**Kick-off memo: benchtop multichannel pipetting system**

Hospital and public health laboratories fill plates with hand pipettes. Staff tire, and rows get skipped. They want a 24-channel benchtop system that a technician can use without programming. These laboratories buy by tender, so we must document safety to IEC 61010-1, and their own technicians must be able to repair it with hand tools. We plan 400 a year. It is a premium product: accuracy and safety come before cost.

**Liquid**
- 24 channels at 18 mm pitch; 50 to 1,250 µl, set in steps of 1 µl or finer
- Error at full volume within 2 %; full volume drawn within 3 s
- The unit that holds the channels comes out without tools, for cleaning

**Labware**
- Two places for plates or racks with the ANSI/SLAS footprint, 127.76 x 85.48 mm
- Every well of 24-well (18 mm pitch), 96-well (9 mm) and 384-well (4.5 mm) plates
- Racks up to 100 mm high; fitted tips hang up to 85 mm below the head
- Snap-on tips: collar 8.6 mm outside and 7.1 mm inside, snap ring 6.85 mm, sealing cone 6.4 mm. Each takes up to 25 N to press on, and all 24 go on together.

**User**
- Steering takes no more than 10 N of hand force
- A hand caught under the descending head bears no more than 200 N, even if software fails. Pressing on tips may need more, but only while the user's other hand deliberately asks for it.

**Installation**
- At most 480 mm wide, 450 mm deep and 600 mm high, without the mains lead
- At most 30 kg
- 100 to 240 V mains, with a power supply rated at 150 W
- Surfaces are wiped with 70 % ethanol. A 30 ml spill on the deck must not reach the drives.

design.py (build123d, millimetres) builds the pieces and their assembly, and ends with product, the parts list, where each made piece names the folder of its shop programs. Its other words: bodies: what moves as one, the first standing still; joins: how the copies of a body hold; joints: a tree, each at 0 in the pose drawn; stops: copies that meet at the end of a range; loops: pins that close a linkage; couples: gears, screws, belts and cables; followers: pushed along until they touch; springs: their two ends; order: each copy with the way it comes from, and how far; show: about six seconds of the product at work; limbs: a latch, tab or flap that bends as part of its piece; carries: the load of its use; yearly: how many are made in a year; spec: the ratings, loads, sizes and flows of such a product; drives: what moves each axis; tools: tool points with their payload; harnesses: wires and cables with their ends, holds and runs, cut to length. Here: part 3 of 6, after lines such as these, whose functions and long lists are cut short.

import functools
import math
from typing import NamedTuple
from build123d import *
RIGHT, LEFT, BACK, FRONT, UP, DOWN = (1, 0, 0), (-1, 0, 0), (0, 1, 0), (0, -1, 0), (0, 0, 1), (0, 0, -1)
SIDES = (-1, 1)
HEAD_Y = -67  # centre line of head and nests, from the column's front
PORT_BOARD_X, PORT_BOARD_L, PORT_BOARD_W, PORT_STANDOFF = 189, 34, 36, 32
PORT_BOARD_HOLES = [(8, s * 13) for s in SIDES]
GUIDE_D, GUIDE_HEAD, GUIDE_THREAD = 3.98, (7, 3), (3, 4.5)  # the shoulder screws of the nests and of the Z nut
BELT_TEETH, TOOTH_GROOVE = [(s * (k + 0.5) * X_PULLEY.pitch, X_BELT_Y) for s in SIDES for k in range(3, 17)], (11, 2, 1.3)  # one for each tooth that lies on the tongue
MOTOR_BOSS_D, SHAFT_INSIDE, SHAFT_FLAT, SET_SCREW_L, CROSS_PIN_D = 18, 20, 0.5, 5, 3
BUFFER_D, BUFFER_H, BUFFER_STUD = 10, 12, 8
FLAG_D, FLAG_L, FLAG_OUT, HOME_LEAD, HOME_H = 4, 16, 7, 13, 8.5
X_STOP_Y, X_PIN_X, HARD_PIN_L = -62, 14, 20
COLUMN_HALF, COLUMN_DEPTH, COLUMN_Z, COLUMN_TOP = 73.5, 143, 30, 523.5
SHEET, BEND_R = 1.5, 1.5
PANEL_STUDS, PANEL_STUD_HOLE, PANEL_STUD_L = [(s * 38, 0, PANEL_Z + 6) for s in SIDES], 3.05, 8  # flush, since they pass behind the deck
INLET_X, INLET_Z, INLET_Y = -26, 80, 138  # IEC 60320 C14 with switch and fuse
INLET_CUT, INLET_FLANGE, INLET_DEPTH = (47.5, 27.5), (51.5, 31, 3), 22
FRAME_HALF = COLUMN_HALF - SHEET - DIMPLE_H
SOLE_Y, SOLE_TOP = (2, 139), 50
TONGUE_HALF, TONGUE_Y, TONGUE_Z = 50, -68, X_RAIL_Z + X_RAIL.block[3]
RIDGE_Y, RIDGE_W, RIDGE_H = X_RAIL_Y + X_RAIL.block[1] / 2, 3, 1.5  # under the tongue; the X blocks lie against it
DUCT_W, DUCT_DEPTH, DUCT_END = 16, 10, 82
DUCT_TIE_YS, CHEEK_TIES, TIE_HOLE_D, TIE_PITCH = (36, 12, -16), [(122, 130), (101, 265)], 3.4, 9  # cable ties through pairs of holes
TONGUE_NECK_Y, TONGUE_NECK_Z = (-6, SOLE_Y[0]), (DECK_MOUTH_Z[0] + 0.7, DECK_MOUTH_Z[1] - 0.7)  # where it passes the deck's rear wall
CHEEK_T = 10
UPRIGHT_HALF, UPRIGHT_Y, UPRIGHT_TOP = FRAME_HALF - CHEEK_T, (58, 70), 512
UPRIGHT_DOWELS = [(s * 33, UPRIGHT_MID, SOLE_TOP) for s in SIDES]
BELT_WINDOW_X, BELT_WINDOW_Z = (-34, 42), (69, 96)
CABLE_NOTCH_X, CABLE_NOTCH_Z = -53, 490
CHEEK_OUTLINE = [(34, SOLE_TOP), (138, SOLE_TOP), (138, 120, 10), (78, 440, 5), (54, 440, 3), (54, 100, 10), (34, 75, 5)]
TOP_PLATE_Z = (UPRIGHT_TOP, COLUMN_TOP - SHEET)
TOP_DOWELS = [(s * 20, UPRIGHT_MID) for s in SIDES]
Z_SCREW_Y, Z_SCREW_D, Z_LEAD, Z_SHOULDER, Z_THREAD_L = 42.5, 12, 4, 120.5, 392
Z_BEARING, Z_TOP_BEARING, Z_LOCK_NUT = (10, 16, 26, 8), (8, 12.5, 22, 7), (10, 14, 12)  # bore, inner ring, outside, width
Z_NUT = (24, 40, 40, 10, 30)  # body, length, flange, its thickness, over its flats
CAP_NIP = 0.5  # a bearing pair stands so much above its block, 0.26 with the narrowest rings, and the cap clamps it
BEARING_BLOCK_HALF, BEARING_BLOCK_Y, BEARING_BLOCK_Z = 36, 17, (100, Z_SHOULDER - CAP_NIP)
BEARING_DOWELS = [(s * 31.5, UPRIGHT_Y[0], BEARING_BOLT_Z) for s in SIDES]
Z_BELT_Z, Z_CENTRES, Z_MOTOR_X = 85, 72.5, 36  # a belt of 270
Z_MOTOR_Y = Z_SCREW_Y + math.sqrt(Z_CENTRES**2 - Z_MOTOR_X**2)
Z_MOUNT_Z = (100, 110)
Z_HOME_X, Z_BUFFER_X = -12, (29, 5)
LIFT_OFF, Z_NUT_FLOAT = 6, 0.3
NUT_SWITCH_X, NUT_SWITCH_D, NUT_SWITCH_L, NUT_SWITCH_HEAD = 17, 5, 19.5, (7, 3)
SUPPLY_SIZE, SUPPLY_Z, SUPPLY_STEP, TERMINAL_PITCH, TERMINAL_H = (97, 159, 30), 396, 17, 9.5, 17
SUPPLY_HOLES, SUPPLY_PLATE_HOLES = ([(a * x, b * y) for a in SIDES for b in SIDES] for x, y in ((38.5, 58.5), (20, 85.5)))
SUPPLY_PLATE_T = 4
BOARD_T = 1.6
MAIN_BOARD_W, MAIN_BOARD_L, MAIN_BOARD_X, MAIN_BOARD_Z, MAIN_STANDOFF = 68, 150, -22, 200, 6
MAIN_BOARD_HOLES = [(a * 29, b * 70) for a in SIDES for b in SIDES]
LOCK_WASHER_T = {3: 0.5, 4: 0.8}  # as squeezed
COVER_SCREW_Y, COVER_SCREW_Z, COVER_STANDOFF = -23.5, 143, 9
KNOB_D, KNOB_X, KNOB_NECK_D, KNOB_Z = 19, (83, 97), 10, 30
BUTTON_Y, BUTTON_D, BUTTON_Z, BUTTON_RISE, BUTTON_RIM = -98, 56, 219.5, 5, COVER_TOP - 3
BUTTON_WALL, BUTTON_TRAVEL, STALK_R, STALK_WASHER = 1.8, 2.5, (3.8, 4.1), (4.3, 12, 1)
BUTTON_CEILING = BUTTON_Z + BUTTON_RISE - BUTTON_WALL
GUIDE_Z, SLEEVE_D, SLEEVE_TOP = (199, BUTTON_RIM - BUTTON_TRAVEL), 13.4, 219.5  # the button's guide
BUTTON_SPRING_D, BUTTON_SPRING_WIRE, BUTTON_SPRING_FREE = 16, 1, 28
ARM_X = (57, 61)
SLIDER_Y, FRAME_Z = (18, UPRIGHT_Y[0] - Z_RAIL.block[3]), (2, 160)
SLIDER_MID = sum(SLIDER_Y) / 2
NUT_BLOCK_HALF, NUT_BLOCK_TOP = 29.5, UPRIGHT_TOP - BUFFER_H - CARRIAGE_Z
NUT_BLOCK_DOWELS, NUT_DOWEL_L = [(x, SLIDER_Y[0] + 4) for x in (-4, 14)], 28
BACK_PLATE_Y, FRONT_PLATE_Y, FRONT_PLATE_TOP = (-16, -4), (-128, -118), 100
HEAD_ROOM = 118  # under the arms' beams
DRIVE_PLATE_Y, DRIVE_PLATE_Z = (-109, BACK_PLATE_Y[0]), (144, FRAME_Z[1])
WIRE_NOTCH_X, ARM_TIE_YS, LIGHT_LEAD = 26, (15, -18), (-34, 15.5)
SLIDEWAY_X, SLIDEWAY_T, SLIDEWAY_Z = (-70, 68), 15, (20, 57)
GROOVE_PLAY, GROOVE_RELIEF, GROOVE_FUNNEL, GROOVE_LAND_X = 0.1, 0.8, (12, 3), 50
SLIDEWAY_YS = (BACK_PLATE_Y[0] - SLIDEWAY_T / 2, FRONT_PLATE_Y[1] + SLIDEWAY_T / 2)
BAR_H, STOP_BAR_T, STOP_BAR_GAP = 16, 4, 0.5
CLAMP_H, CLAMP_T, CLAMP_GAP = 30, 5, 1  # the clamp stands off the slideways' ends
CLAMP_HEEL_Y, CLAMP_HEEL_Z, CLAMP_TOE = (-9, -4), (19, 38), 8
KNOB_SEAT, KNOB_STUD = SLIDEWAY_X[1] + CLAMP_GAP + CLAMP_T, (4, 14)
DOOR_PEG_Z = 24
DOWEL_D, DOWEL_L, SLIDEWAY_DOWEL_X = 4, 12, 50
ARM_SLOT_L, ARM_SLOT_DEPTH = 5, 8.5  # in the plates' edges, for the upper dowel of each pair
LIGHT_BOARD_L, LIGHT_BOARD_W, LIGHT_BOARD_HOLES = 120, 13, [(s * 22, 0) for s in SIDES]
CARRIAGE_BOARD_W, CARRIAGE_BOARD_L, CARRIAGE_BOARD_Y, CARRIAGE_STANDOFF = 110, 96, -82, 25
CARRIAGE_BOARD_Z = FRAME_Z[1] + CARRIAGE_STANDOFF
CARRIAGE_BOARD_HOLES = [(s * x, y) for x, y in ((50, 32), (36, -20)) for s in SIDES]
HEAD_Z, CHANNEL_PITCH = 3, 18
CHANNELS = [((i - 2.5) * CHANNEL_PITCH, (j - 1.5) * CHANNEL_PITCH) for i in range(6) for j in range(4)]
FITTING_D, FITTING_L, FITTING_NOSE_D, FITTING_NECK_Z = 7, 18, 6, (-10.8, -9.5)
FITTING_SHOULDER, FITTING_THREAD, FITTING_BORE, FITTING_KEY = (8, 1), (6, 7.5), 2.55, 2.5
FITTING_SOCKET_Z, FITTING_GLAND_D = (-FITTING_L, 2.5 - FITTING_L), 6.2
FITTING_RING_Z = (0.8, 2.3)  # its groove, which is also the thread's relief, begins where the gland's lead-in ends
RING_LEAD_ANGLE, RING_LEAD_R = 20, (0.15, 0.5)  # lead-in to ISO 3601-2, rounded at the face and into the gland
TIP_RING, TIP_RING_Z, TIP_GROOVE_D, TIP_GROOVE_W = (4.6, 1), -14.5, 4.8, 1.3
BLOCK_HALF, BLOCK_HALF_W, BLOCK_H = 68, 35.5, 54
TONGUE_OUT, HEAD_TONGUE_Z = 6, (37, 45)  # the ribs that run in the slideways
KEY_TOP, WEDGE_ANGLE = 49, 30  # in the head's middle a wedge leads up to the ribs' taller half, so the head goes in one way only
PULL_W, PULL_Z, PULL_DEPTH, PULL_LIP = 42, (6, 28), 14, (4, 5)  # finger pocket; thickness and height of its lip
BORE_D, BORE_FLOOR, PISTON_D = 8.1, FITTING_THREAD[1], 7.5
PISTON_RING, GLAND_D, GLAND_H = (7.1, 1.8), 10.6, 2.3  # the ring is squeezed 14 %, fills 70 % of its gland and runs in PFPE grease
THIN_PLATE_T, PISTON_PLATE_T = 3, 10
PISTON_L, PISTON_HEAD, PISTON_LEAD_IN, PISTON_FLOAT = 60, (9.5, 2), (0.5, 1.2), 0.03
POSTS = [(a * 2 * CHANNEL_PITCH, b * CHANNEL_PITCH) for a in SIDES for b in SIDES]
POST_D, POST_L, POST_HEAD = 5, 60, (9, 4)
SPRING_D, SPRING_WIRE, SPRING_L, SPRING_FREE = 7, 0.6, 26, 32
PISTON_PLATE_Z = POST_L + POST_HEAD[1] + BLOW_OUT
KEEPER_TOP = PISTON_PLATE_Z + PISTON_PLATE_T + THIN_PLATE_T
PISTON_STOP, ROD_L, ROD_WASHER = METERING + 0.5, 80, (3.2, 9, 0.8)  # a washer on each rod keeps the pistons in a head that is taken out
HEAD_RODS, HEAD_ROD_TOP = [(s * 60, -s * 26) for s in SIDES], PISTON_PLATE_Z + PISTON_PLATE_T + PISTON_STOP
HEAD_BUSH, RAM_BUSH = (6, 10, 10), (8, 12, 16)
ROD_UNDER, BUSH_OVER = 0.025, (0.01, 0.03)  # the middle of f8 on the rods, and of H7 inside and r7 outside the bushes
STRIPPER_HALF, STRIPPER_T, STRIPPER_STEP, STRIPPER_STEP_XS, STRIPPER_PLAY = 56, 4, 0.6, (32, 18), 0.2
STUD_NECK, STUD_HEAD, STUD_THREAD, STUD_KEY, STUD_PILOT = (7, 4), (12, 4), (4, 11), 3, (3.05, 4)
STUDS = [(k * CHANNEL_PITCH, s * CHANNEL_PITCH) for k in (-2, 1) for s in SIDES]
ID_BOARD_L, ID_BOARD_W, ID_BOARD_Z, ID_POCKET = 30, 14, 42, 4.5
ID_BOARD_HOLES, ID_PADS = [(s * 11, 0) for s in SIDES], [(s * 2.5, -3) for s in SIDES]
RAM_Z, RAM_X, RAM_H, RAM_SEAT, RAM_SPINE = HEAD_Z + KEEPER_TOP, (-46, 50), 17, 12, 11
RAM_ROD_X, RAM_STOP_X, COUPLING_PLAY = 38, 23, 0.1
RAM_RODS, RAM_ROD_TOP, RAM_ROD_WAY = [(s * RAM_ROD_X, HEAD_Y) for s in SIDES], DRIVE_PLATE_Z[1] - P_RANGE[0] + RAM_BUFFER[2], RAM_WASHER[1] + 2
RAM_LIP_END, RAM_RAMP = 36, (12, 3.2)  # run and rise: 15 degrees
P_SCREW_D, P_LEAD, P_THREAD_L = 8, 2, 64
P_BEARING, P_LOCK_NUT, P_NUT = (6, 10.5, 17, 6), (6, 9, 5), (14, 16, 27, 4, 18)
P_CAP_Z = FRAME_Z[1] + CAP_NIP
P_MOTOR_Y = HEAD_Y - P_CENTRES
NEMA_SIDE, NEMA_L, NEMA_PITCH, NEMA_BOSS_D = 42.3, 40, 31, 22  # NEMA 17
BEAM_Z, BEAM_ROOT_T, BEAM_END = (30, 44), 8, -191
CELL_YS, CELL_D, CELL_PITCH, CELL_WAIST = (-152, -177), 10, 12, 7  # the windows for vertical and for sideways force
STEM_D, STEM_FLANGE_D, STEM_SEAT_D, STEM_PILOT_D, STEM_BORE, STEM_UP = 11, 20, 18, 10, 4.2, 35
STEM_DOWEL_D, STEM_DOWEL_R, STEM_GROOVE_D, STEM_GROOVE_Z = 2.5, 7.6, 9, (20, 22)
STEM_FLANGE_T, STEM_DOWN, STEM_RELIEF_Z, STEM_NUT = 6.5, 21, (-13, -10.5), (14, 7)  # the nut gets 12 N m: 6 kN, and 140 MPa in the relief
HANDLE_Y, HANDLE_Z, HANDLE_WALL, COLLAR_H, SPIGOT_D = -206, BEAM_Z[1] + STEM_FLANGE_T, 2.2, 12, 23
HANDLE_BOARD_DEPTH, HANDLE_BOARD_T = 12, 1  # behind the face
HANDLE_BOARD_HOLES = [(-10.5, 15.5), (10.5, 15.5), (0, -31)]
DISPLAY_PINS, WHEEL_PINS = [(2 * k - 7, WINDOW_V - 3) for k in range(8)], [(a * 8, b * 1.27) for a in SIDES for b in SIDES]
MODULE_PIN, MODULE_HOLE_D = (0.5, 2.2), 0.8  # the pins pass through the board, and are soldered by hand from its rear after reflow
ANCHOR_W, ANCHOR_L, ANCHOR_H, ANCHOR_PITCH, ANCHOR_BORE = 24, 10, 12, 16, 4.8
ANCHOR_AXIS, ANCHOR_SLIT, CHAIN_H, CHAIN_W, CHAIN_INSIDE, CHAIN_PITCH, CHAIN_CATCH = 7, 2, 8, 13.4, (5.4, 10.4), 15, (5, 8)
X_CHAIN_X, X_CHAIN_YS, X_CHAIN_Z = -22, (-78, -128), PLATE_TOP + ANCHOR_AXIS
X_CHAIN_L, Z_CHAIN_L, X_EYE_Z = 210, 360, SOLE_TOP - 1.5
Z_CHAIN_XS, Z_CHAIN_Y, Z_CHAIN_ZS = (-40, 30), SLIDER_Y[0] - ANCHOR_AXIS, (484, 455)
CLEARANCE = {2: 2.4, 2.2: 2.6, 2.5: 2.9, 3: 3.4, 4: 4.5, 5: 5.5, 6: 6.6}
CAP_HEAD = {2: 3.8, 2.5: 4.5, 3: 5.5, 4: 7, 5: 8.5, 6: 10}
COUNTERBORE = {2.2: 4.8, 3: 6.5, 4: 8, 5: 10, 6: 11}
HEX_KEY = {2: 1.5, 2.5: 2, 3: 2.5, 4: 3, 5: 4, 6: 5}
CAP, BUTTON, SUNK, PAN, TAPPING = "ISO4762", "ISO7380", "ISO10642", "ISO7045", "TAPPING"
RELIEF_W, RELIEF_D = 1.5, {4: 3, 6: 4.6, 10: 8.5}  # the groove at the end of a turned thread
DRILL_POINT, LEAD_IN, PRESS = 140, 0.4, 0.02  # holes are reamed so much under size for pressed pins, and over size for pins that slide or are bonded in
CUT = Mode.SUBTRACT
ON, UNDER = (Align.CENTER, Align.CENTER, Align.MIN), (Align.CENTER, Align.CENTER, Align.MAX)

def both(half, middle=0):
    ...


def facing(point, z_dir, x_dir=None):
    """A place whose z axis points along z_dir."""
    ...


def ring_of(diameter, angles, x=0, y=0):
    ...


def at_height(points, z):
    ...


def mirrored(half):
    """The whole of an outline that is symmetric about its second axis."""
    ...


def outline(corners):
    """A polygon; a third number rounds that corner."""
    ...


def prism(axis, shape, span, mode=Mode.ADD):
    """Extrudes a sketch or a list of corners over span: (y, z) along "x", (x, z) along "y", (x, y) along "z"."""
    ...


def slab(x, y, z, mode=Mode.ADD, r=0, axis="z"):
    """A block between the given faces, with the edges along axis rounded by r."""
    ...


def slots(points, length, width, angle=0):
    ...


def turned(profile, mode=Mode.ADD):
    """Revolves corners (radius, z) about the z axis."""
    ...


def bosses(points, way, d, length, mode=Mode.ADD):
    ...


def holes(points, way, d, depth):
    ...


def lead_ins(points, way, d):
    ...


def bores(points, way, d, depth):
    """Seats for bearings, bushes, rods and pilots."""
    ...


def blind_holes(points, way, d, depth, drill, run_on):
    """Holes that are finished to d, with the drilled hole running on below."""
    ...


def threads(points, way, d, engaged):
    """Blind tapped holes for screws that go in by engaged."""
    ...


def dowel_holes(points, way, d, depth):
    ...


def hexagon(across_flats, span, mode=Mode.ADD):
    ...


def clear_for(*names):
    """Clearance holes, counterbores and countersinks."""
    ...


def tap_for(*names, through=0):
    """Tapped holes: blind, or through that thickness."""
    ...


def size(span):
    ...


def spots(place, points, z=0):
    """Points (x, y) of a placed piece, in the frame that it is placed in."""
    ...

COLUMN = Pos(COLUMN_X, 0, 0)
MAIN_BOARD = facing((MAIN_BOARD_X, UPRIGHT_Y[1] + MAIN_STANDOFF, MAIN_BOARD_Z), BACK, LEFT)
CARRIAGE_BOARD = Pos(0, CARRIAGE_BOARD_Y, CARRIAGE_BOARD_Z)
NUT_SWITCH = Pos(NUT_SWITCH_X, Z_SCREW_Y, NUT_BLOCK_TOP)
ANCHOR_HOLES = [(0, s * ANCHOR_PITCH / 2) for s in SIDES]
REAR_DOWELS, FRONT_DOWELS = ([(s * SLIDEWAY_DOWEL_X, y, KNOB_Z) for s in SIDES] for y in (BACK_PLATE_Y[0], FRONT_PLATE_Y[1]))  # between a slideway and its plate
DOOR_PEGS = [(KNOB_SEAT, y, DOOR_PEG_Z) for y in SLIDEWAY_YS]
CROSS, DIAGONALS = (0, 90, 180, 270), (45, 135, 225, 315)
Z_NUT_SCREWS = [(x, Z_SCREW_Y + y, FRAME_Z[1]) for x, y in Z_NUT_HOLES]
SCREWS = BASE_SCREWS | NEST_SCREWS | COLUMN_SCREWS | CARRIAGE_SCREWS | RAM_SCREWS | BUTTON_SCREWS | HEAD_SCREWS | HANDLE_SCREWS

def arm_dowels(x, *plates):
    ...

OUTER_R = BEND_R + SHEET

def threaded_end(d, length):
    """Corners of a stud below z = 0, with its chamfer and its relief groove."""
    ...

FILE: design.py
def wire_grip(middle, along, mouth):
    """A bore that grips a bundle, with a slit through which the wires are pressed in."""
    with Locations(facing(middle, along, mouth)):
        Cylinder(ANCHOR_BORE / 2, ANCHOR_L, mode=CUT)
        Box(ANCHOR_L, ANCHOR_SLIT, ANCHOR_L, align=(Align.MIN, Align.CENTER, Align.CENTER), mode=CUT)


def chain_fork(middle, along, across):
    """Two springy cheeks beyond a wire grip, whose barbs snap into the chain's end link."""
    inner, half, root = CHAIN_H / 2 + 0.1, CHAIN_INSIDE[1] / 2 - 0.1, ANCHOR_L / 2
    with BuildPart(mode=Mode.PRIVATE) as fork:
        for s in SIDES:
            slab((root - 2, root + CHAIN_CATCH[1] + 1), sorted((s * inner, s * (inner + 1.1))), both(half))
            prism("x", [(s * inner, -half), (s * (inner - 0.6), -half), (s * (inner - 0.6), half - 2), (s * inner, half)], (root + CHAIN_CATCH[0] + 0.1, root + CHAIN_CATCH[1] - 0.1))
    add(facing(middle, across, along) * fork.part)


def make_chain_anchor():
    """Holds the end of a cable chain and grips its wires, which run along x."""
    with BuildPart() as anchor:
        slab(both(ANCHOR_L / 2), both(ANCHOR_W / 2), (0, 4), r=2)
        prism("x", mirrored([(5, 0), (5, ANCHOR_H, 2)]), both(ANCHOR_L / 2))
        chain_fork((0, 0, ANCHOR_AXIS), RIGHT, UP)
        wire_grip((0, 0, ANCHOR_AXIS), RIGHT, UP)
        holes([(x, y, 0) for x, y in ANCHOR_HOLES], UP, CLEARANCE[3], 4)
    return anchor.part


def make_chain_driver():
    """Hangs from the column's tongue, turns the wires round, and takes the X chain along."""
    y, root, low, high = X_CHAIN_YS[0], TONGUE_Y - 3, X_CHAIN_Z - 5, X_EYE_Z + 5
    with BuildPart() as driver:
        slab(both(13, X_CHAIN_X), (TONGUE_Y - 4, TONGUE_Y), (TONGUE_Z + 2, high), r=2, axis="y")
        prism("x", [(root, high), (y - 5, high, 2), (y - 5, low, 2), (root, low, 2)], both(ANCHOR_L / 2, X_CHAIN_X))
        chain_fork((X_CHAIN_X, y, X_CHAIN_Z), RIGHT, UP)
        for z in (X_CHAIN_Z, X_EYE_Z):
            wire_grip((X_CHAIN_X, y, z), RIGHT, FRONT)
        clear_for("Chain driver screw")
    return driver.part


def bare_board(length, width, screw_holes, d, thickness=BOARD_T):
    with BuildPart() as board:
        slab(both(length / 2), both(width / 2), (0, thickness), r=2)
        holes([(x, y, 0) for x, y in screw_holes], UP, d + 0.2, thickness)
    return board.part


def make_port_board():
    return bare_board(PORT_BOARD_L, PORT_BOARD_W, PORT_BOARD_HOLES, 3)


# ---------------------------------------------------------------- inside the column


def make_column_foot():
    with BuildPart() as foot:
        half = [(TONGUE_HALF, TONGUE_Y, 4), (TONGUE_HALF, SOLE_Y[0], 6.5), (FRAME_HALF, SOLE_Y[0], 2), (FRAME_HALF, SOLE_Y[1], 2)]
        prism("z", mirrored(half), (COLUMN_Z, SOLE_TOP))
        slab(both(FRAME_HALF), (TONGUE_Y, SOLE_Y[0] + 2), (COLUMN_Z, TONGUE_Z), CUT)
        slab(both(TONGUE_HALF), (RIDGE_Y, RIDGE_Y + RIDGE_W), (TONGUE_Z - RIDGE_H, TONGUE_Z))
        slab(both(DUCT_W / 2), (TONGUE_Y - DUCT_W, DUCT_END), (SOLE_TOP - DUCT_DEPTH, SOLE_TOP), CUT, r=6.5)  # cable duct
        for z in ((COLUMN_Z, TONGUE_NECK_Z[0]), (TONGUE_NECK_Z[1], SOLE_TOP)):
            slab(both(FRAME_HALF), TONGUE_NECK_Y, z, CUT)
        holes([(x, y, SOLE_TOP) for y in DUCT_TIE_YS for x in both(TIE_PITCH / 2)], DOWN, TIE_HOLE_D, SOLE_TOP - COLUMN_Z)
        prism("z", slots(BELT_TEETH, *TOOTH_GROOVE[:2], 90), (SOLE_TOP - TOOTH_GROOVE[2], SOLE_TOP), CUT)
        clear_for("X block screw", "Rear block screw", "Upright screw", "Cheek foot screw")
        tap_for("Belt clamp screw", "Chain driver screw", "Inlet bracket screw", "Earth screw", "Apron screw")
        bores(UPRIGHT_DOWELS, DOWN, FLAG_D - PRESS, SOLE_TOP - COLUMN_Z)
        bores([(X_PIN_X, X_STOP_Y, TONGUE_Z)], UP, FLAG_D - PRESS, SOLE_TOP - TONGUE_Z)
    return foot.part


def make_upright():
    thickness = size(UPRIGHT_Y)
    with BuildPart() as upright:
        slab(both(UPRIGHT_HALF), UPRIGHT_Y, (SOLE_TOP, UPRIGHT_TOP))
        slab(BELT_WINDOW_X, UPRIGHT_Y, BELT_WINDOW_Z, CUT, r=6.5, axis="y")
        slab((-COLUMN_HALF, CABLE_NOTCH_X + 6), UPRIGHT_Y, both(8, CABLE_NOTCH_Z), CUT, r=6.5, axis="y")
        tap_for("Z rail screw", "Supply plate screw", "Supply earth screw", "Bond screw", through=thickness)
        holes(spots(MAIN_BOARD, MAIN_BOARD_HOLES, -MAIN_STANDOFF), FRONT, 3, thickness)
        clear_for("Bearing block screw")
        tap_for("Upright screw", "Top plate screw", "Left cheek screw", "Right cheek screw")
        dowel_holes(UPRIGHT_DOWELS, UP, FLAG_D + PRESS, FLAG_L / 2)
        dowel_holes(at_height(TOP_DOWELS, UPRIGHT_TOP), DOWN, DOWEL_D + PRESS, DOWEL_L / 2)
        bores(BEARING_DOWELS, BACK, DOWEL_D - PRESS, thickness)
    return upright.part


def cheek(side, hand):
    with BuildPart() as plate:
        prism("x", CHEEK_OUTLINE, sorted((side * UPRIGHT_HALF, side * FRAME_HALF)))
        clear_for(f"{hand} cheek screw")
        tap_for(f"{hand} shell screw", through=CHEEK_T)
        tap_for("Cheek foot screw")
    return plate.part


def make_left_cheek():
    with BuildPart() as plate:
        add(cheek(-1, "Left"))
        holes([(-UPRIGHT_HALF, y, z) for middle, z in CHEEK_TIES for y in both(TIE_PITCH / 2, middle)], LEFT, TIE_HOLE_D, CHEEK_T)
    return plate.part


def make_right_cheek():
    seats = SCREWS["Z mount screw"].seats
    with BuildPart() as plate:
        add(cheek(1, "Right"))
        for width, start in ((CLEARANCE[4], UPRIGHT_HALF), (COUNTERBORE[4], seats[0][0])):  # the motor plate slides here to tension its belt
            prism("x", slots([seat[1:] for seat in seats], width + 5, width), (start, FRAME_HALF), CUT)
    return plate.part


def make_top_plate():
    """The screw's top bearing slides in a plain bore, so that the pair below alone holds it lengthwise."""
    thickness = size(TOP_PLATE_Z)
    with BuildPart() as plate:
        slab(both(FRAME_HALF - 0.5), (OUTER_R + 0.5, UPRIGHT_Y[1]), TOP_PLATE_Z, r=3)
        bores([(0, Z_SCREW_Y, UPRIGHT_TOP)], UP, Z_TOP_BEARING[2] + PRESS, thickness)
        bores(at_height(TOP_DOWELS, UPRIGHT_TOP), UP, DOWEL_D - PRESS, thickness)
        clear_for("Top plate screw")
        tap_for("Cap screw", "Hanger screw", through=thickness)
        tap_for("Z home screw")
        holes([(Z_BUFFER_X[1], SLIDER_MID, UPRIGHT_TOP)], UP, 4, thickness)
    return plate.part


def make_bearing_block():
    _, _, bearing_d, bearing_w = Z_BEARING
    with BuildPart() as block:
        slab(both(BEARING_BLOCK_HALF), (BEARING_BLOCK_Y, UPRIGHT_Y[0]), BEARING_BLOCK_Z, r=2)
        bores([(0, Z_SCREW_Y, BEARING_BLOCK_Z[1])], DOWN, bearing_d, 2 * bearing_w - CAP_NIP)
        holes([(0, Z_SCREW_Y, BEARING_BLOCK_Z[0])], UP, bearing_d - 4, size(BEARING_BLOCK_Z))
        tap_for("Bearing block screw", "Z bearing cap screw")
        dowel_holes(BEARING_DOWELS, FRONT, DOWEL_D + PRESS, DOWEL_L / 2)
        threads([(Z_BUFFER_X[0], SLIDER_MID, BEARING_BLOCK_Z[1])], DOWN, 4, BUFFER_STUD)
    return block.part


def make_z_bearing_cap():
    with BuildPart() as cap:
        slab(both(20), both(15, Z_SCREW_Y), (Z_SHOULDER, Z_SHOULDER + THIN_PLATE_T), r=4)
        holes([(0, Z_SCREW_Y, Z_SHOULDER)], UP, Z_BEARING[2] - 4, THIN_PLATE_T)
        clear_for("Z bearing cap screw")
    return cap.part


def make_z_motor_plate():
    (front, rear), left = both(22, Z_MOTOR_Y), Z_MOTOR_X - 22
    with BuildPart() as plate:
        prism("z", [(left, front, 8), (UPRIGHT_HALF, front), (UPRIGHT_HALF, rear), (left, rear, 8)], Z_MOUNT_Z)
        bores([(Z_MOTOR_X, Z_MOTOR_Y, Z_MOUNT_Z[1])], DOWN, MOTOR_BOSS_D + 0.2, size(Z_MOUNT_Z))
        clear_for("Z motor screw")
        tap_for("Z mount screw")
    return plate.part


def make_supply_plate():
    """Carries the supply, whose holes lie behind the Z rails, and leads its heat into the upright."""
    (width, length, _), (x, ear) = SUPPLY_SIZE, SUPPLY_PLATE_HOLES[-1]
    upper = [(width / 2, length / 2 - 10, 3), (x + 7, ear + 6, 4)]
    half = [(u, SUPPLY_Z - v, r) for u, v, r in reversed(upper)] + [(u, SUPPLY_Z + v, r) for u, v, r in upper]
    with BuildPart() as plate:
        prism("y", mirrored(half), (UPRIGHT_Y[1], UPRIGHT_Y[1] + SUPPLY_PLATE_T))
        clear_for("Supply screw", "Supply plate screw")
    return plate.part


def make_inlet_bracket():
    inside, flat, top, front = INLET_Y - SHEET, SOLE_TOP + SHEET, INLET_Z + 21, INLET_Y - 21
    with BuildPart() as bracket:
        prism("x", [(INLET_Y, top), (INLET_Y, SOLE_TOP, OUTER_R), (front, SOLE_TOP), (front, flat), (inside, flat, BEND_R), (inside, top)], both(31, INLET_X))
        slab(both(INLET_CUT[0] / 2, INLET_X), (inside, INLET_Y), both(INLET_CUT[1] / 2, INLET_Z), CUT, r=1, axis="y")
        clear_for("Inlet bracket screw")
    return bracket.part


def make_chain_hanger():
    """Hangs under the top plate and holds the fixed end of the Z chain."""
    x, z, y = Z_CHAIN_XS[0], both(ANCHOR_L / 2, Z_CHAIN_ZS[0]), (Z_CHAIN_Y - 7, Z_CHAIN_Y + 5)
    with BuildPart() as hanger:
        under = UPRIGHT_TOP - 4
        prism("y", [(x - 5, z[0]), (x + 12, z[0], 3), (x + 12, under), (x + 29, under), (x + 29, UPRIGHT_TOP), (x + 6, UPRIGHT_TOP), (x + 6, z[1], 2), (x - 5, z[1])], y)
        chain_fork((x, Z_CHAIN_Y, Z_CHAIN_ZS[0]), DOWN, FRONT)
        wire_grip((x, Z_CHAIN_Y, Z_CHAIN_ZS[0]), UP, LEFT)
        clear_for("Hanger screw")
    return hanger.part


def make_main_board():
    return bare_board(MAIN_BOARD_W, MAIN_BOARD_L, MAIN_BOARD_HOLES, 3)


# ---------------------------------------------------------------- inside the carriage


def dowel_to_arms(plate):
    """In each edge a hole locates the plate, and a slot that points at the hole keeps it from turning."""
    for s in SIDES:
        (lower, upper), inward = arm_dowels(s * ARM_X[0], plate), (-s, 0, 0)
        dowel_holes([lower], inward, DOWEL_D + PRESS, DOWEL_L - size(ARM_X))
        slot, mouth = (facing(upper, inward, UP) * slots([(0, 0)], ARM_SLOT_L + more, DOWEL_D + PRESS + more) for more in (0, 2 * LEAD_IN))
        extrude(slot, amount=ARM_SLOT_DEPTH, mode=CUT)
        extrude(mouth, amount=2 * LEAD_IN, taper=45, mode=CUT)


def make_slider():
    with BuildPart() as slider:
        slab(both(ARM_X[0]), SLIDER_Y, FRAME_Z)
        slab(both(19), (SLIDER_Y[1] - 4, SLIDER_Y[1]), (FRAME_Z[1] - 22, FRAME_Z[1] + 10), CUT, r=6.5, axis="y")  # room for the ball nut's flange
        clear_for("Z block screw")
        tap_for("Nut block screw", "Left slider screw", "Right slider screw")
        tap_for("Z anchor screw", through=size(SLIDER_Y))
        dowel_to_arms("slider")
        dowel_holes(at_height(NUT_BLOCK_DOWELS, FRAME_Z[1]), DOWN, DOWEL_D + PRESS, FRAME_Z[1] + NUT_DOWEL_L - NUT_BLOCK_TOP)
    return slider.part


Z_FLAG = (Z_HOME_X, SLIDER_MID, NUT_BLOCK_TOP)


def make_nut_block():
    """Rests on the ball nut's flange. The nut floats sideways on four shoulder screws, and so follows its own screw."""
    thickness = NUT_BLOCK_TOP - FRAME_Z[1]
    with BuildPart() as block:
        slab(both(NUT_BLOCK_HALF), (SLIDER_Y[0], UPRIGHT_Y[0] - 1), (FRAME_Z[1], NUT_BLOCK_TOP), r=2)
        bores([(0, Z_SCREW_Y, FRAME_Z[1])], UP, Z_NUT[0] + 2 * Z_NUT_FLOAT, thickness)
        clear_for("Nut block screw")
        threads(Z_NUT_SCREWS, UP, *GUIDE_THREAD)
        holes([NUT_SWITCH.position], DOWN, NUT_SWITCH_D, thickness)
        bores(at_height(NUT_BLOCK_DOWELS, NUT_BLOCK_TOP), DOWN, DOWEL_D - PRESS, thickness)
        dowel_holes([Z_FLAG], DOWN, FLAG_D - PRESS, FLAG_L - FLAG_OUT)
    return block.part


def make_arm():
    """Its inner face lies on x = 0. The head slides through the arch."""
    (low, high), front, thickness = FRAME_Z, FRONT_PLATE_Y[0] - 4, size(ARM_X)
    with BuildPart() as arm:
        prism("x", [(SLIDER_Y[1], low, 2), (SLIDER_Y[1], high, 2), (DRIVE_PLATE_Y[0], high, 8), (front, HEAD_ROOM + 12, 8), (front, low + 6, 2), (FRONT_PLATE_Y[1], low + 6, 2),
                    (FRONT_PLATE_Y[1], HEAD_ROOM, 8), (BACK_PLATE_Y[0], HEAD_ROOM, 8), (BACK_PLATE_Y[0], low, 2)], (0, thickness))
        for name in ("slider", "back", "drive", "front"):
            screws = SCREWS[f"Right {name} screw"]
            holes([(0, y, z) for _, y, z in screws.seats], RIGHT, CLEARANCE[screws.d], thickness)
        holes([(0, COVER_SCREW_Y, COVER_SCREW_Z)], RIGHT, 4, thickness)
        holes(arm_dowels(0), RIGHT, DOWEL_D - PRESS, thickness)
        holes([(0, y, high - 6) for y in ARM_TIE_YS], RIGHT, CLEARANCE[4], thickness)  # for cable ties
    return arm.part

def make_back_plate():
    with BuildPart() as plate:
        slab(both(ARM_X[0]), BACK_PLATE_Y, (FRAME_Z[0] - 3, FRAME_Z[1]))
        slab(both(34), BACK_PLATE_Y, (62, 128), CUT, r=10, axis="y")
        clear_for("Drive plate screw", "Rear slideway screw")
        tap_for("Left back screw", "Right back screw", "Door switch screw")
        dowel_to_arms("back")
        bores(REAR_DOWELS, BACK, DOWEL_D - PRESS, size(BACK_PLATE_Y))
    return plate.part


def make_front_plate():
    with BuildPart() as plate:
        slab(both(ARM_X[0]), FRONT_PLATE_Y, (FRAME_Z[0], FRONT_PLATE_TOP))
        clear_for("Front slideway screw")
        tap_for("Beam screw", "Nose screw", through=size(FRONT_PLATE_Y))
        tap_for("Left front screw", "Right front screw", "Chin screw")
        dowel_to_arms("front")
        bores(FRONT_DOWELS, FRONT, DOWEL_D - PRESS, size(FRONT_PLATE_Y))
        holes([(LIGHT_LEAD[0], FRONT_PLATE_Y[0], LIGHT_LEAD[1])], BACK, 16, size(FRONT_PLATE_Y))
    return plate.part


def make_drive_plate():
    thickness, top, (_, _, bearing_d, bearing_w) = size(DRIVE_PLATE_Z), DRIVE_PLATE_Z[1], P_BEARING
    with BuildPart() as plate:
        slab(both(ARM_X[0]), DRIVE_PLATE_Y, DRIVE_PLATE_Z)
        for s in SIDES:
            slab(both(8, s * WIRE_NOTCH_X), both(11, DRIVE_PLATE_Y[1]), DRIVE_PLATE_Z, CUT, r=6.5)
        bores([(0, HEAD_Y, top)], DOWN, bearing_d, 2 * bearing_w - CAP_NIP)
        holes([(0, HEAD_Y, top)], DOWN, bearing_d - 3, thickness)
        bores(at_height(RAM_RODS, top), DOWN, RAM_BUSH[1], thickness)
        tap_for("Drive plate screw", "Left drive screw", "Right drive screw", "P bearing cap screw", "P mount screw", "P home screw")
        threads(spots(CARRIAGE_BOARD, CARRIAGE_BOARD_HOLES, -CARRIAGE_STANDOFF), DOWN, 3, 6)
        threads([(RAM_STOP_X, HEAD_Y, DRIVE_PLATE_Z[0])], UP, 4, BUFFER_STUD)
    return plate.part


def make_p_bearing_cap():
    with BuildPart() as cap:
        slab(both(14), both(14, HEAD_Y), (P_CAP_Z, P_CAP_Z + THIN_PLATE_T), r=4)
        holes([(0, HEAD_Y, P_CAP_Z)], UP, P_BEARING[2] - 3, THIN_PLATE_T)
        clear_for("P bearing cap screw")
    return cap.part


def make_p_motor_plate():
    span, seats = (FRAME_Z[1], FRAME_Z[1] + THIN_PLATE_T), SCREWS["P mount screw"].seats
    with BuildPart() as plate:
        slab(both(23), (P_MOTOR_Y - 21, seats[0][1] + 9), span, r=4)
        holes([(0, P_MOTOR_Y, span[0])], UP, NEMA_BOSS_D + 0.3, THIN_PLATE_T)
        clear_for("P motor screw")
        prism("z", slots([seat[:2] for seat in seats], 8.5, CLEARANCE[4], 90), span, CUT)  # belt tension
    return plate.part


P_FLAG = (-RAM_STOP_X, HEAD_Y, RAM_Z + RAM_H)


def make_ram():
    """Its two lips slide under the heads of the coupling studs. As a head goes in, the ramp under the nose presses a piston plate down that stands
    too high, and the ramps on the lips lift one that stands too low. Each metering stroke has a run-up in its own direction, which takes up the play here and in the glands."""
    (left, right), (run, rise), top = RAM_X, RAM_RAMP, RAM_Z + RAM_H
    lip, lip_top = CHANNEL_PITCH - STUD_NECK[0] / 2 - 0.3, RAM_Z + STUD_NECK[1] - COUPLING_PLAY
    with BuildPart() as ram:
        prism("y", [(left, RAM_Z), (right - run, RAM_Z), (right, RAM_Z + rise), (right, top), (left, top)], both(RAM_SPINE, HEAD_Y))
        prism("y", [(left, RAM_Z), (RAM_LIP_END, RAM_Z), (RAM_LIP_END, lip_top - rise), (RAM_LIP_END - run, lip_top), (left, lip_top)], both(lip, HEAD_Y))
        slab(both(P_NUT[2] / 2 + 1.5), both(RAM_SPINE, HEAD_Y), (RAM_Z + RAM_SEAT, top), CUT)
        holes([(0, HEAD_Y, RAM_Z)], UP, P_SCREW_D + 2, RAM_H)
        bores(at_height(RAM_RODS, top), DOWN, RAM_BUSH[0] + PRESS, RAM_H)
        bores([P_FLAG], DOWN, FLAG_D - PRESS, RAM_H)
        tap_for("P nut screw")
    return ram.part


def on_wedge(height):
    """The x of the wedge on the head's ribs, at a height in the head."""
    return (height - (HEAD_TONGUE_Z[1] + KEY_TOP) / 2) / math.tan(math.radians(WEDGE_ANGLE))


def slideway(middle, dowels, screws):
    """The groove has a funnel at the door's end. The wedge in its roof stops the head and presses the rib onto the floor; a land at each end backs it up while tips are seated."""
    s, (far, end), (run, rise), land = math.copysign(1, middle - HEAD_Y), SLIDEWAY_X, GROOVE_FUNNEL, GROOVE_LAND_X
    (floor, rib), low, high = HEAD_TONGUE_Z, HEAD_TONGUE_Z[1] + GROOVE_RELIEF, KEY_TOP + GROOVE_RELIEF
    groove = [(far, floor), (end - run, floor), (end, floor - rise), (end, KEY_TOP + rise - 1), (end - run + 4, KEY_TOP + GROOVE_PLAY), (land, KEY_TOP + GROOVE_PLAY), (land - 6, high),
              (on_wedge(high), high, 3.5), (on_wedge(low), low), (6 - land, low), (-land, rib + GROOVE_PLAY), (far, rib + GROOVE_PLAY)]
    with BuildPart() as bar:
        slab(SLIDEWAY_X, both(SLIDEWAY_T / 2, middle), SLIDEWAY_Z)
        prism("y", Pos(0, HEAD_Z) * outline(groove), sorted((HEAD_Y, HEAD_Y + s * (BLOCK_HALF_W + TONGUE_OUT + GROOVE_PLAY))), CUT)
        tap_for(screws)
        dowel_holes(dowels, (0, -s, 0), DOWEL_D + PRESS, DOWEL_L / 2)
        threads([(far, middle, KNOB_Z)], RIGHT, 4, 8)
        blind_holes([(end, middle, DOOR_PEG_Z)], LEFT, FLAG_D + 0.2, FLAG_L - CLAMP_T, FLAG_D + 0.2, 1)
    return bar.part


def make_slideway():
    """The rear one, which takes the knob."""
    with BuildPart() as bar:
        add(slideway(SLIDEWAY_YS[0], REAR_DOWELS, "Rear slideway screw"))
        threads([(SLIDEWAY_X[1], SLIDEWAY_YS[0], KNOB_Z)], LEFT, KNOB_STUD[0], KNOB_STUD[1] - CLAMP_T)
    return bar.part


def make_front_slideway():
    with BuildPart() as bar:
        add(slideway(SLIDEWAY_YS[1], FRONT_DOWELS, "Front slideway screw"))
        tap_for("Light board screw")
    return bar.part


def make_stop_bar():
    """Ties the slideways, and carries and guards the head's contacts. The wedges stop the head just short of it."""
    (front, rear), inner, outer = (FRONT_PLATE_Y[1], BACK_PLATE_Y[0]), SLIDEWAY_X[0], SLIDEWAY_X[0] - STOP_BAR_T
    with BuildPart() as bar:
        slab((outer, inner), (front, rear), both(BAR_H / 2, KNOB_Z), r=2, axis="x")
        slab((inner, -BLOCK_HALF - STOP_BAR_GAP), both(BLOCK_HALF_W - 2, HEAD_Y), both(BAR_H / 2, KNOB_Z))
        clear_for("Stop bar screw")
        tap_for("Contact screw")
    return bar.part


def make_head_clamp():
    """A strap with its heel on the right arm and its toe on the middle of the head. 0.5 N m on the knob push the head into the slideways' wedges
    with 140 N, and these hold it down against 240 N: twice the drag of the seals."""
    inner, height = KNOB_SEAT - CLAMP_T, both(CLAMP_H / 2, KNOB_Z)
    with BuildPart() as bar:
        slab((inner, KNOB_SEAT), (FRONT_PLATE_Y[1], CLAMP_HEEL_Y[1]), height, r=2, axis="x")
        slab((ARM_X[1], inner), CLAMP_HEEL_Y, CLAMP_HEEL_Z)
        slab((BLOCK_HALF, inner), both(CLAMP_TOE / 2, HEAD_Y), (height[1] - CLAMP_TOE, height[1]))
        holes(DOOR_PEGS, LEFT, FLAG_D - PRESS, CLAMP_T)  # the door hangs on two pegs when the knob is out
        holes([(KNOB_SEAT, SLIDEWAY_YS[0], KNOB_Z)], LEFT, CLEARANCE[KNOB_STUD[0]], CLAMP_T)
    return bar.part


def make_carriage_board():
    with BuildPart() as board:
        add(bare_board(CARRIAGE_BOARD_W, CARRIAGE_BOARD_L, CARRIAGE_BOARD_HOLES, 3))
        holes([(x, y - CARRIAGE_BOARD_Y, 0) for x, y in RAM_RODS], UP, RAM_ROD_WAY, BOARD_T)
    return board.part


def make_button_guide():
    """Stands on the board's four standoffs. The load button's rim comes down on its plate, so the hand's force passes by the switch."""
    screws, (low, high), top = SCREWS["Carriage board screw"], GUIDE_Z, CARRIAGE_BOARD_Z + BOARD_T
    (rear_x, rear_y, _), (front_x, front_y, _) = screws.seats[1::2]
    front, rear = both(BUTTON_D / 2 + 5, BUTTON_Y)
    with BuildPart() as guide:
        prism("z", mirrored([(22, front, 10), (front_x + 4.5, front_y - 4, 10), (rear_x + 5.5, HEAD_Y - 8, 10), (rear_x + 5.5, rear_y + 4.5, 3), (30, rear_y + 4.5, 6), (20, rear, 6)]), GUIDE_Z)
        holes(at_height(RAM_RODS, low), UP, RAM_ROD_WAY, high - low)
        bosses(screws.seats, DOWN, 7, high - top)
        bosses([(0, BUTTON_Y, low)], UP, SLEEVE_D, SLEEVE_TOP - low)
        with Locations((0, BUTTON_Y, low)):
            Cone(*(r + 0.15 for r in STALK_R), BUTTON_CEILING - low, align=ON, mode=CUT)
        holes(at_height(ring_of(32, CROSS, 0, BUTTON_Y), low), UP, 12, high - low)  # the lamp shines through
        clear_for("Carriage board screw")
    return guide.part


def make_button_spring():
    return tube(BUTTON_SPRING_D - 2 * BUTTON_SPRING_WIRE, BUTTON_SPRING_D, BUTTON_CEILING - GUIDE_Z[1])


def make_light_board():
    return bare_board(LIGHT_BOARD_L, LIGHT_BOARD_W, LIGHT_BOARD_HOLES, 2.5)


def cell_window(middle, angle):
    """Two holes and the slot between them; they leave four thin hinges."""
    with BuildSketch() as window:
        with Locations(Pos(middle) * Rot(0, 0, angle)):
            Rectangle(CELL_PITCH, CELL_WAIST)
            with GridLocations(CELL_PITCH, 0, 2, 1):
                Circle(CELL_D / 2)
    return window.sketch


def make_sensor_beam():
    """Two parallelogram load cells in a row, for vertical and for sideways force. Each gauge spans two hinges and reads their difference,
    which is the shear force alone: the moment of a fore-and-aft push on the handle strains both alike, and cancels."""
    root, half = FRONT_PLATE_Y[0], size(BEAM_Z) / 2
    flange = root - BEAM_ROOT_T
    with BuildPart() as beam:
        prism("z", mirrored([(20, root), (20, flange, 1), (half, flange, 3.5), (half, BEAM_END, 6), (11, BEAM_END - 6, 6), (11, HANDLE_Y - 11, 10)]), BEAM_Z)
        prism("x", cell_window((CELL_YS[0], sum(BEAM_Z) / 2), 0), both(half), CUT)
        prism("z", cell_window((0, CELL_YS[1]), 90), BEAM_Z, CUT)
        clear_for("Beam screw")
        bores([(0, HANDLE_Y, BEAM_Z[1])], DOWN, STEM_PILOT_D, size(BEAM_Z))
        dowel_holes([(0, HANDLE_Y + STEM_DOWEL_R, BEAM_Z[1])], DOWN, STEM_DOWEL_D - PRESS, 4)
    return beam.part


def make_stem():
    """Its flange seats on the beam at z = 0."""
    pilot, relief, bore, r, root = STEM_PILOT_D / 2, RELIEF_D[STEM_PILOT_D] / 2, STEM_BORE / 2, STEM_D / 2, STEM_GROOVE_D / 2
    (thread_end, seat), (low, high), top = STEM_RELIEF_Z, (STEM_FLANGE_T + z for z in STEM_GROOVE_Z), STEM_FLANGE_T + STEM_UP
    with BuildPart() as stem:
        turned([(bore, -STEM_DOWN), (relief, -STEM_DOWN), (pilot, pilot - relief - STEM_DOWN), (pilot, thread_end), (relief, thread_end), (relief, seat), (pilot - 0.02, seat),
                (pilot - 0.02, 0), (STEM_FLANGE_D / 2, 0), (STEM_FLANGE_D / 2, STEM_FLANGE_T - 1), (STEM_SEAT_D / 2, STEM_FLANGE_T), (r, STEM_FLANGE_T), (r, low),
                (root, low), (root, high), (r, high), (r, top - 0.6), (r - 0.6, top), (bore, top)])
        holes([(0, STEM_DOWEL_R, 0)], UP, STEM_DOWEL_D + 0.1, STEM_FLANGE_T)
    return stem.part


def make_handle_board(drilled=True):
    with BuildPart() as board:
        prism("z", mirrored([(5, -46, 1), (8, -34), (13.5, 0), (13.5, 42, 1)]), (0, HANDLE_BOARD_T))
        holes([(x, y, 0) for x, y in HANDLE_BOARD_HOLES], UP, 2.4, HANDLE_BOARD_T)
        if drilled:
            holes(at_height(DISPLAY_PINS + WHEEL_PINS, 0), UP, MODULE_HOLE_D, HANDLE_BOARD_T)
    return board.part


# ---------------------------------------------------------------- head


def fitting_gland():
    """Half the section of the gland for a fitting's O-ring; its mouth is wider than the free ring."""
    r, (lead, depth) = FITTING_GLAND_D / 2, FITTING_RING_Z
    mouth, seat = r + lead * math.tan(math.radians(RING_LEAD_ANGLE)), FITTING_SHOULDER[0] / 2
    return [(0, -1), (seat, -1), (seat, 0), (mouth, 0, RING_LEAD_R[0]), (r, lead, RING_LEAD_R[1]), (r, depth), (0, depth)]


def make_cylinder_block():
    with BuildPart() as gland:
        turned(fitting_gland())
    with BuildPart() as block:
        slab(both(BLOCK_HALF), both(BLOCK_HALF_W), (0, BLOCK_H))
        rib, low = BLOCK_HALF_W + TONGUE_OUT, HEAD_TONGUE_Z[1]
        prism("z", mirrored([(BLOCK_HALF - 5, -rib), (BLOCK_HALF, 2 - rib), (BLOCK_HALF, rib - 2), (BLOCK_HALF - 5, rib)]), (HEAD_TONGUE_Z[0], KEY_TOP))
        for s in SIDES:
            prism("y", [(-BLOCK_HALF, low), (on_wedge(low), low, 3.5), (on_wedge(KEY_TOP), KEY_TOP), (-BLOCK_HALF, KEY_TOP)], sorted((s * BLOCK_HALF_W, s * rib)), CUT)
        holes(at_height(CHANNELS, BLOCK_H), DOWN, BORE_D, BLOCK_H - BORE_FLOOR)
        holes(at_height(CHANNELS, BLOCK_H), DOWN, GLAND_D, GLAND_H)
        lead_ins(at_height(CHANNELS, BLOCK_H + LEAD_IN / 2), DOWN, GLAND_D)
        holes(at_height(CHANNELS, 0), UP, FITTING_THREAD[0], BORE_FLOOR)
        with Locations(*CHANNELS):
            add(gland.part, mode=CUT)
        holes(at_height(POSTS, 0), UP, POST_D + 0.2, BLOCK_H)
        holes(at_height(POSTS, POST_L - SPRING_L), UP, SPRING_D + 0.6, SPRING_L)
        dowel_holes(at_height(HEAD_RODS, BLOCK_H), DOWN, HEAD_BUSH[0] + PRESS, BLOCK_H + ROD_L - HEAD_ROD_TOP)
        prism("x", slots([(0, sum(PULL_Z) / 2)], PULL_W, size(PULL_Z)), (BLOCK_HALF - PULL_DEPTH, BLOCK_HALF), CUT)
        slab((BLOCK_HALF - PULL_DEPTH, BLOCK_HALF - PULL_LIP[0]), both(PULL_W / 2 - 1), (PULL_Z[0] + 1, PULL_Z[1] + PULL_LIP[1]), CUT, r=size(PULL_Z) / 2 - 1, axis="x")
        slab((-BLOCK_HALF, ID_POCKET - BLOCK_HALF), both(ID_BOARD_L / 2 + 1), both(ID_BOARD_W / 2 + 0.5, ID_BOARD_Z), CUT, r=3.2, axis="x")
        tap_for("Seal plate screw", "Identity board screw")
    return block.part


def make_tip_fitting():
    """Its shoulder seats on the block at z = 0, and an O-ring in the thread's relief seals it; a collar pushes the ring past the gland's lead-in."""
    r, nose, shoulder, bore, root = FITTING_D / 2, FITTING_NOSE_D / 2, FITTING_SHOULDER[0] / 2, FITTING_BORE / 2, TIP_GROOVE_D / 2
    groove, (catch, neck), stop = both(TIP_GROOVE_W / 2, TIP_RING_Z), FITTING_NECK_Z, -FITTING_SHOULDER[1]
    (d, length), collar = FITTING_THREAD, FITTING_RING_Z[0]
    stud = [(radius or bore, collar - z) for radius, z in threaded_end(d, length - collar)] + [(d / 2, collar), (d / 2, 0)]
    with BuildPart() as fitting:
        turned([*stud, (shoulder, 0), (shoulder, stop), (r, stop), (r, neck), (nose, neck), (nose, catch), (r, catch), (r, catch - 0.8), (nose, catch - 2.3),
                (nose, groove[1]), (root, groove[1]), (root, groove[0]), (nose, groove[0]), (nose, 1 - FITTING_L), (nose - 0.4, -FITTING_L), (bore, -FITTING_L)])
        hexagon(FITTING_KEY, FITTING_SOCKET_Z, CUT)  # for the key that screws it in
    return fitting.part


def make_piston():
    """The top of its head lies on z = 0."""
    r, (head_d, head_h), (taper, lead) = PISTON_D / 2, PISTON_HEAD, PISTON_LEAD_IN
    with BuildPart() as piston:
        turned([(0, -PISTON_L), (r - taper, -PISTON_L), (r, lead - PISTON_L), (r, -head_h), (head_d / 2, -head_h), (head_d / 2, 0), (0, 0)])
    return piston.part


def make_seal_plate():
    with BuildPart() as plate:
        slab(both(BLOCK_HALF), both(BLOCK_HALF_W), (BLOCK_H, BLOCK_H + THIN_PLATE_T), r=2)
        for points, d in ((CHANNELS, PISTON_D + 0.5), (POSTS, POST_HEAD[0] + 0.6), (HEAD_RODS, CLEARANCE[6])):
            holes(at_height(points, BLOCK_H), UP, d, THIN_PLATE_T)
        clear_for("Seal plate screw")
    return plate.part


def make_piston_plate():
    """The pistons float sideways in it, so that each follows its own seal."""
    top = PISTON_PLATE_Z + PISTON_PLATE_T
    with BuildPart() as plate:
        slab(both(BLOCK_HALF), both(BLOCK_HALF_W), (PISTON_PLATE_Z, top), r=2)
        for points, d in ((CHANNELS, PISTON_D + 0.5), (STUDS, STUD_THREAD[0]), ([(0, 0)], P_SCREW_D + 3)):
            holes(at_height(points, top), DOWN, d, PISTON_PLATE_T)
        bores(at_height(HEAD_RODS, top), DOWN, HEAD_BUSH[1], PISTON_PLATE_T)
        holes(at_height(CHANNELS, top), DOWN, PISTON_HEAD[0] + 0.7, PISTON_HEAD[1] + PISTON_FLOAT)
    return plate.part


def make_keeper_plate():
    with BuildPart() as plate:
        slab(both(52), both(BLOCK_HALF_W), (KEEPER_TOP - THIN_PLATE_T, KEEPER_TOP), r=3)
        holes(at_height(STUDS, KEEPER_TOP), DOWN, CLEARANCE[STUD_THREAD[0]], THIN_PLATE_T)
        holes([(0, 0, KEEPER_TOP)], DOWN, P_SCREW_D + 3, THIN_PLATE_T)
    return plate.part


def make_coupling_stud():
    (neck_d, neck_h), (head_d, head_h) = STUD_NECK, STUD_HEAD
    top, r, neck = neck_h + head_h, head_d / 2, neck_d / 2
    with BuildPart() as stud:
        turned([*threaded_end(*STUD_THREAD), (neck, 0), (neck, neck_h), (r - 0.6, neck_h), (r, neck_h + 0.6), (r, top - 0.5), (r - 0.5, top), (0, top)])
        holes([(0, 0, top)], DOWN, *STUD_PILOT)
        hexagon(STUD_KEY, (top - STUD_KEY, top), CUT)
    return stud.part


def make_stripper_plate():
    """Its steps push off two columns of tips at a time."""
    with BuildPart() as plate:
        slab(both(STRIPPER_HALF), both(BLOCK_HALF_W), (-STRIPPER_T, 0), r=4)
        for k, x in enumerate(STRIPPER_STEP_XS, 1):
            slab(both(x), both(BLOCK_HALF_W), (-STRIPPER_T, k * STRIPPER_STEP - STRIPPER_T), CUT)
        holes(at_height(CHANNELS, 0), DOWN, FITTING_D + 2 * STRIPPER_PLAY, STRIPPER_T)
        holes(at_height(CHANNELS, 0), DOWN, FITTING_SHOULDER[0] + 0.5, FITTING_SHOULDER[1] + STRIPPER_PLAY)
        holes(at_height(POSTS, 0), DOWN, 4, STRIPPER_T)
    return plate.part


def make_ejector_spring():
    return tube(SPRING_D - 2 * SPRING_WIRE, SPRING_D, SPRING_L)


def make_identity_board():
    return bare_board(ID_BOARD_L, ID_BOARD_W, ID_BOARD_HOLES, 2)


# ---------------------------------------------------------------- bought parts


@functools.cache
def screw(standard, d, length):
    r, tip = d / 2, 0.12 * d
    shank = [(0, -length), (r - tip, -length), (r, tip - length)]
    with BuildPart() as part:
        if standard == CAP:
            head = CAP_HEAD[d] / 2
            turned([*shank, (r, 0), (head, 0), (head, 0.9 * d), (head - 0.1 * d, d), (0, d)])
            hexagon(HEX_KEY[d], (0.45 * d, d), CUT)
        elif standard == SUNK:
            turned([*shank, (r, -0.62 * d), (1.12 * d, 0), (0, 0)])
            hexagon((d + 1) / 2, (-0.44 * d, 0), CUT)
        elif standard == BUTTON:
            turned([*shank, (r, 0), (0.95 * d, 0), (0.95 * d, 0.1 * d), (0.75 * d, 0.35 * d), (0.42 * d, 0.55 * d), (0, 0.55 * d)])
            hexagon((d + 1) / 2, (0.2 * d, d), CUT)
        else:
            point = [(0, -length), (0.1 * d, -length), (r, 0.8 * d - length)] if standard == TAPPING else shank
            turned([*point, (r, 0), (d, 0), (d, 0.35 * d), (0.6 * d, 0.8 * d), (0, 0.8 * d)] if standard == PAN else [*point, (r, 0), (0.95 * d, 0), (0.95 * d, 0.5 * d), (0.6 * d, 0.8 * d), (0, 0.8 * d)])
            for across, along in ((0.1, 0.45), (0.45, 0.1)):
                slab(both(across * d), both(along * d), (0.35 * d, d), CUT)
    return part.part


def screwed(unit, name):
    screws = SCREWS[name]
    return [unit * facing(seat, screws.out) * screw(screws.standard, screws.d, screws.length) for seat in screws.seats]


def tube(bore, outside, length):
    with BuildPart() as part:
        turned([(bore / 2, 0), (outside / 2, 0), (outside / 2, length), (bore / 2, length)])
    return part.part


def dowel(d, length):
    r, c = d / 2, d / 10
    with BuildPart() as pin:
        turned([(0, 0), (r - c, 0), (r, c), (r, length - c), (r - c, length), (0, length)])
    return pin.part


def o_ring(bore, cord):
    with BuildPart() as ring:
        Torus((bore + cord) / 2, cord / 2)
    return ring.part


def rubber_pad(d, thickness):
    with BuildPart() as pad:
        Cone(0.42 * d, d / 2, thickness, align=UNDER)
    return pad.part


def shoulder_screw(d, length, head, thread):
    with BuildPart() as part:
        turned([(0, -thread[1]), (thread[0] / 2, -thread[1]), (thread[0] / 2, 0), (d / 2, 0), (d / 2, length), (head[0] / 2, length), (head[0] / 2, length + head[1]), (0, length + head[1])])
        hexagon(d / 2, (length + head[1] / 2, length + head[1]), CUT)
    return part.part


def standoff(d, length, stud, across_flats):
    with BuildPart() as part:
        hexagon(across_flats, (0, length))
        Cylinder(d / 2, stud, align=UNDER)
        holes([(0, 0, length)], DOWN, d, min(7, length - 1))
    return part.part


def bearing_inner(sizes):
    return tube(sizes[0], sizes[1], sizes[3])


def bearing_outer(sizes):
    """The outer ring with its shields."""
    inner, outer, width = sizes[1] / 2 + 0.03, sizes[2] / 2, sizes[3]
    race = (inner + outer) / 2
    with BuildPart() as ring:
        turned([(inner, 0.3), (race, 0.3), (race, 0), (outer, 0), (outer, width), (race, width), (race, width - 0.3), (inner, width - 0.3)])
    return ring.part


def nut(d, across_flats, height):
    with BuildPart() as part:
        hexagon(across_flats, (0, height))
        r, c = across_flats / 2, height / 5
        turned([(d / 2, 0), (r, 0), (1.16 * r, c), (1.16 * r, height - c), (r, height), (d / 2, height)], Mode.INTERSECT)
    return part.part


def make_panel_stud():
    """Its head is pressed flush into the sheet"""
    head = PANEL_STUD_HOLE / 2 + PRESS
    with BuildPart() as part:
        turned([(0, 0), (head, 0), (head, SHEET), (1.5, SHEET), (1.5, PANEL_STUD_L), (0, PANEL_STUD_L)])
    return part.part


def guide_rod(bush, length, tapped):
    with BuildPart() as rod:
        add(dowel(bush[0] - ROD_UNDER, length))
        holes([(0, 0, length)], DOWN, tapped, 2.5 * tapped)
    return rod.part


def guide_bush(bush):
    return tube(bush[0] + BUSH_OVER[0], bush[1] + BUSH_OVER[1], bush[2])


def lock_washer(d):
    return tube(1.07 * d, 2 * d, LOCK_WASHER_T[d])


def lock_washers(*names):
    """Serrated washers under screws of the column. They bite through oxide and paint, and so earth its frame and its sheet-metal skin."""
    return [COLUMN * facing(seat, screws.way) * lock_washer(screws.d) for screws in (SCREWS[name] for name in names) for seat in screws.seats]


def make_circlip():
    with BuildPart() as clip:
        add(tube(7.6, 11, 0.8))
        slab((0, 8), both(1), (0, 1), CUT)
    return clip.part

def rail_section(rail, play=0):
    half, top = rail.width / 2 + play, rail.height + play
    waist = half - 0.08 * rail.width
    return mirrored([(half, 0), (half, 0.5 * rail.height), (waist, 0.6 * rail.height), (waist, 0.72 * rail.height), (half, 0.82 * rail.height), (half, top)])


def rail_bar(rail):
    with BuildPart() as bar:
        prism("x", rail_section(rail), both(rail.length / 2))
        tops = [(x, 0, rail.height) for x in rail.stations]
        holes(tops, DOWN, rail.screw + 0.5, rail.height)
        holes(tops, DOWN, CAP_HEAD[rail.screw] + 0.5, rail.sink)
    return bar.part


def rail_block(rail):
    length, width, underside, top = rail.block
    with BuildPart() as block:
        slab(both(0.32 * length), both(width / 2), (underside, top))
        slab(both(length / 2), both(width / 2 - 0.5), (underside, top - 0.5), r=1, axis="x")  # end caps and wipers
        prism("x", rail_section(rail, 0.03), both(length), CUT)
        holes(at_height(rail.block_holes, top), DOWN, rail.screw, rail.holes[2])
    return block.part


def pulley(kind):
    start = kind.hub_l + kind.flange_t
    with BuildPart() as wheel:
        with BuildSketch(Plane.XY.offset(start)):
            Circle(kind.radius)
            with PolarLocations(kind.radius - 0.1 * kind.pitch, kind.teeth, 180 / kind.teeth):
                Circle(0.3 * kind.pitch, mode=CUT)
        extrude(amount=kind.face)
        bosses([(0, 0, kind.hub_l), (0, 0, start + kind.face)], UP, kind.flange_d, kind.flange_t)
        if kind.hub_l:
            Cylinder(kind.hub_d / 2, kind.hub_l, align=ON)
            holes([(-kind.hub_d / 2 if kind.pinned else 0, 0, kind.hub_l / 2)], RIGHT, CROSS_PIN_D, kind.hub_d)
        holes([(0, 0, 0)], UP, kind.bore, kind.length)
    return wheel.part


def make_set_screw():
    with BuildPart() as part:
        turned([(0, -SET_SCREW_L), (1.15, -SET_SCREW_L), (1.5, 0.35 - SET_SCREW_L), (1.5, 0), (0, 0)])
        hexagon(1.5, (-2, 0), CUT)
    return part.part


def on_flat(kind):
    """The place of a pulley's set screw, with its tip on the shaft's flat."""
    return facing((kind.bore / 2 - SHAFT_FLAT + SET_SCREW_L, 0, kind.hub_l / 2), RIGHT)


def cross_pin(kind):
    """A slotted spring pin as long as the pulley's hub is wide."""
    with BuildPart() as pin:
        add(tube(0.6 * CROSS_PIN_D, CROSS_PIN_D + 0.05, kind.hub_d))
        slab((0, CROSS_PIN_D), both(0.15), (0, kind.hub_d), CUT)
    return pin.part


def through_hub(kind):
    return facing((-kind.hub_d / 2, 0, kind.hub_l / 2), RIGHT)


def flat_on(d, span):
    slab((d / 2 - SHAFT_FLAT, d), both(d), span, CUT)
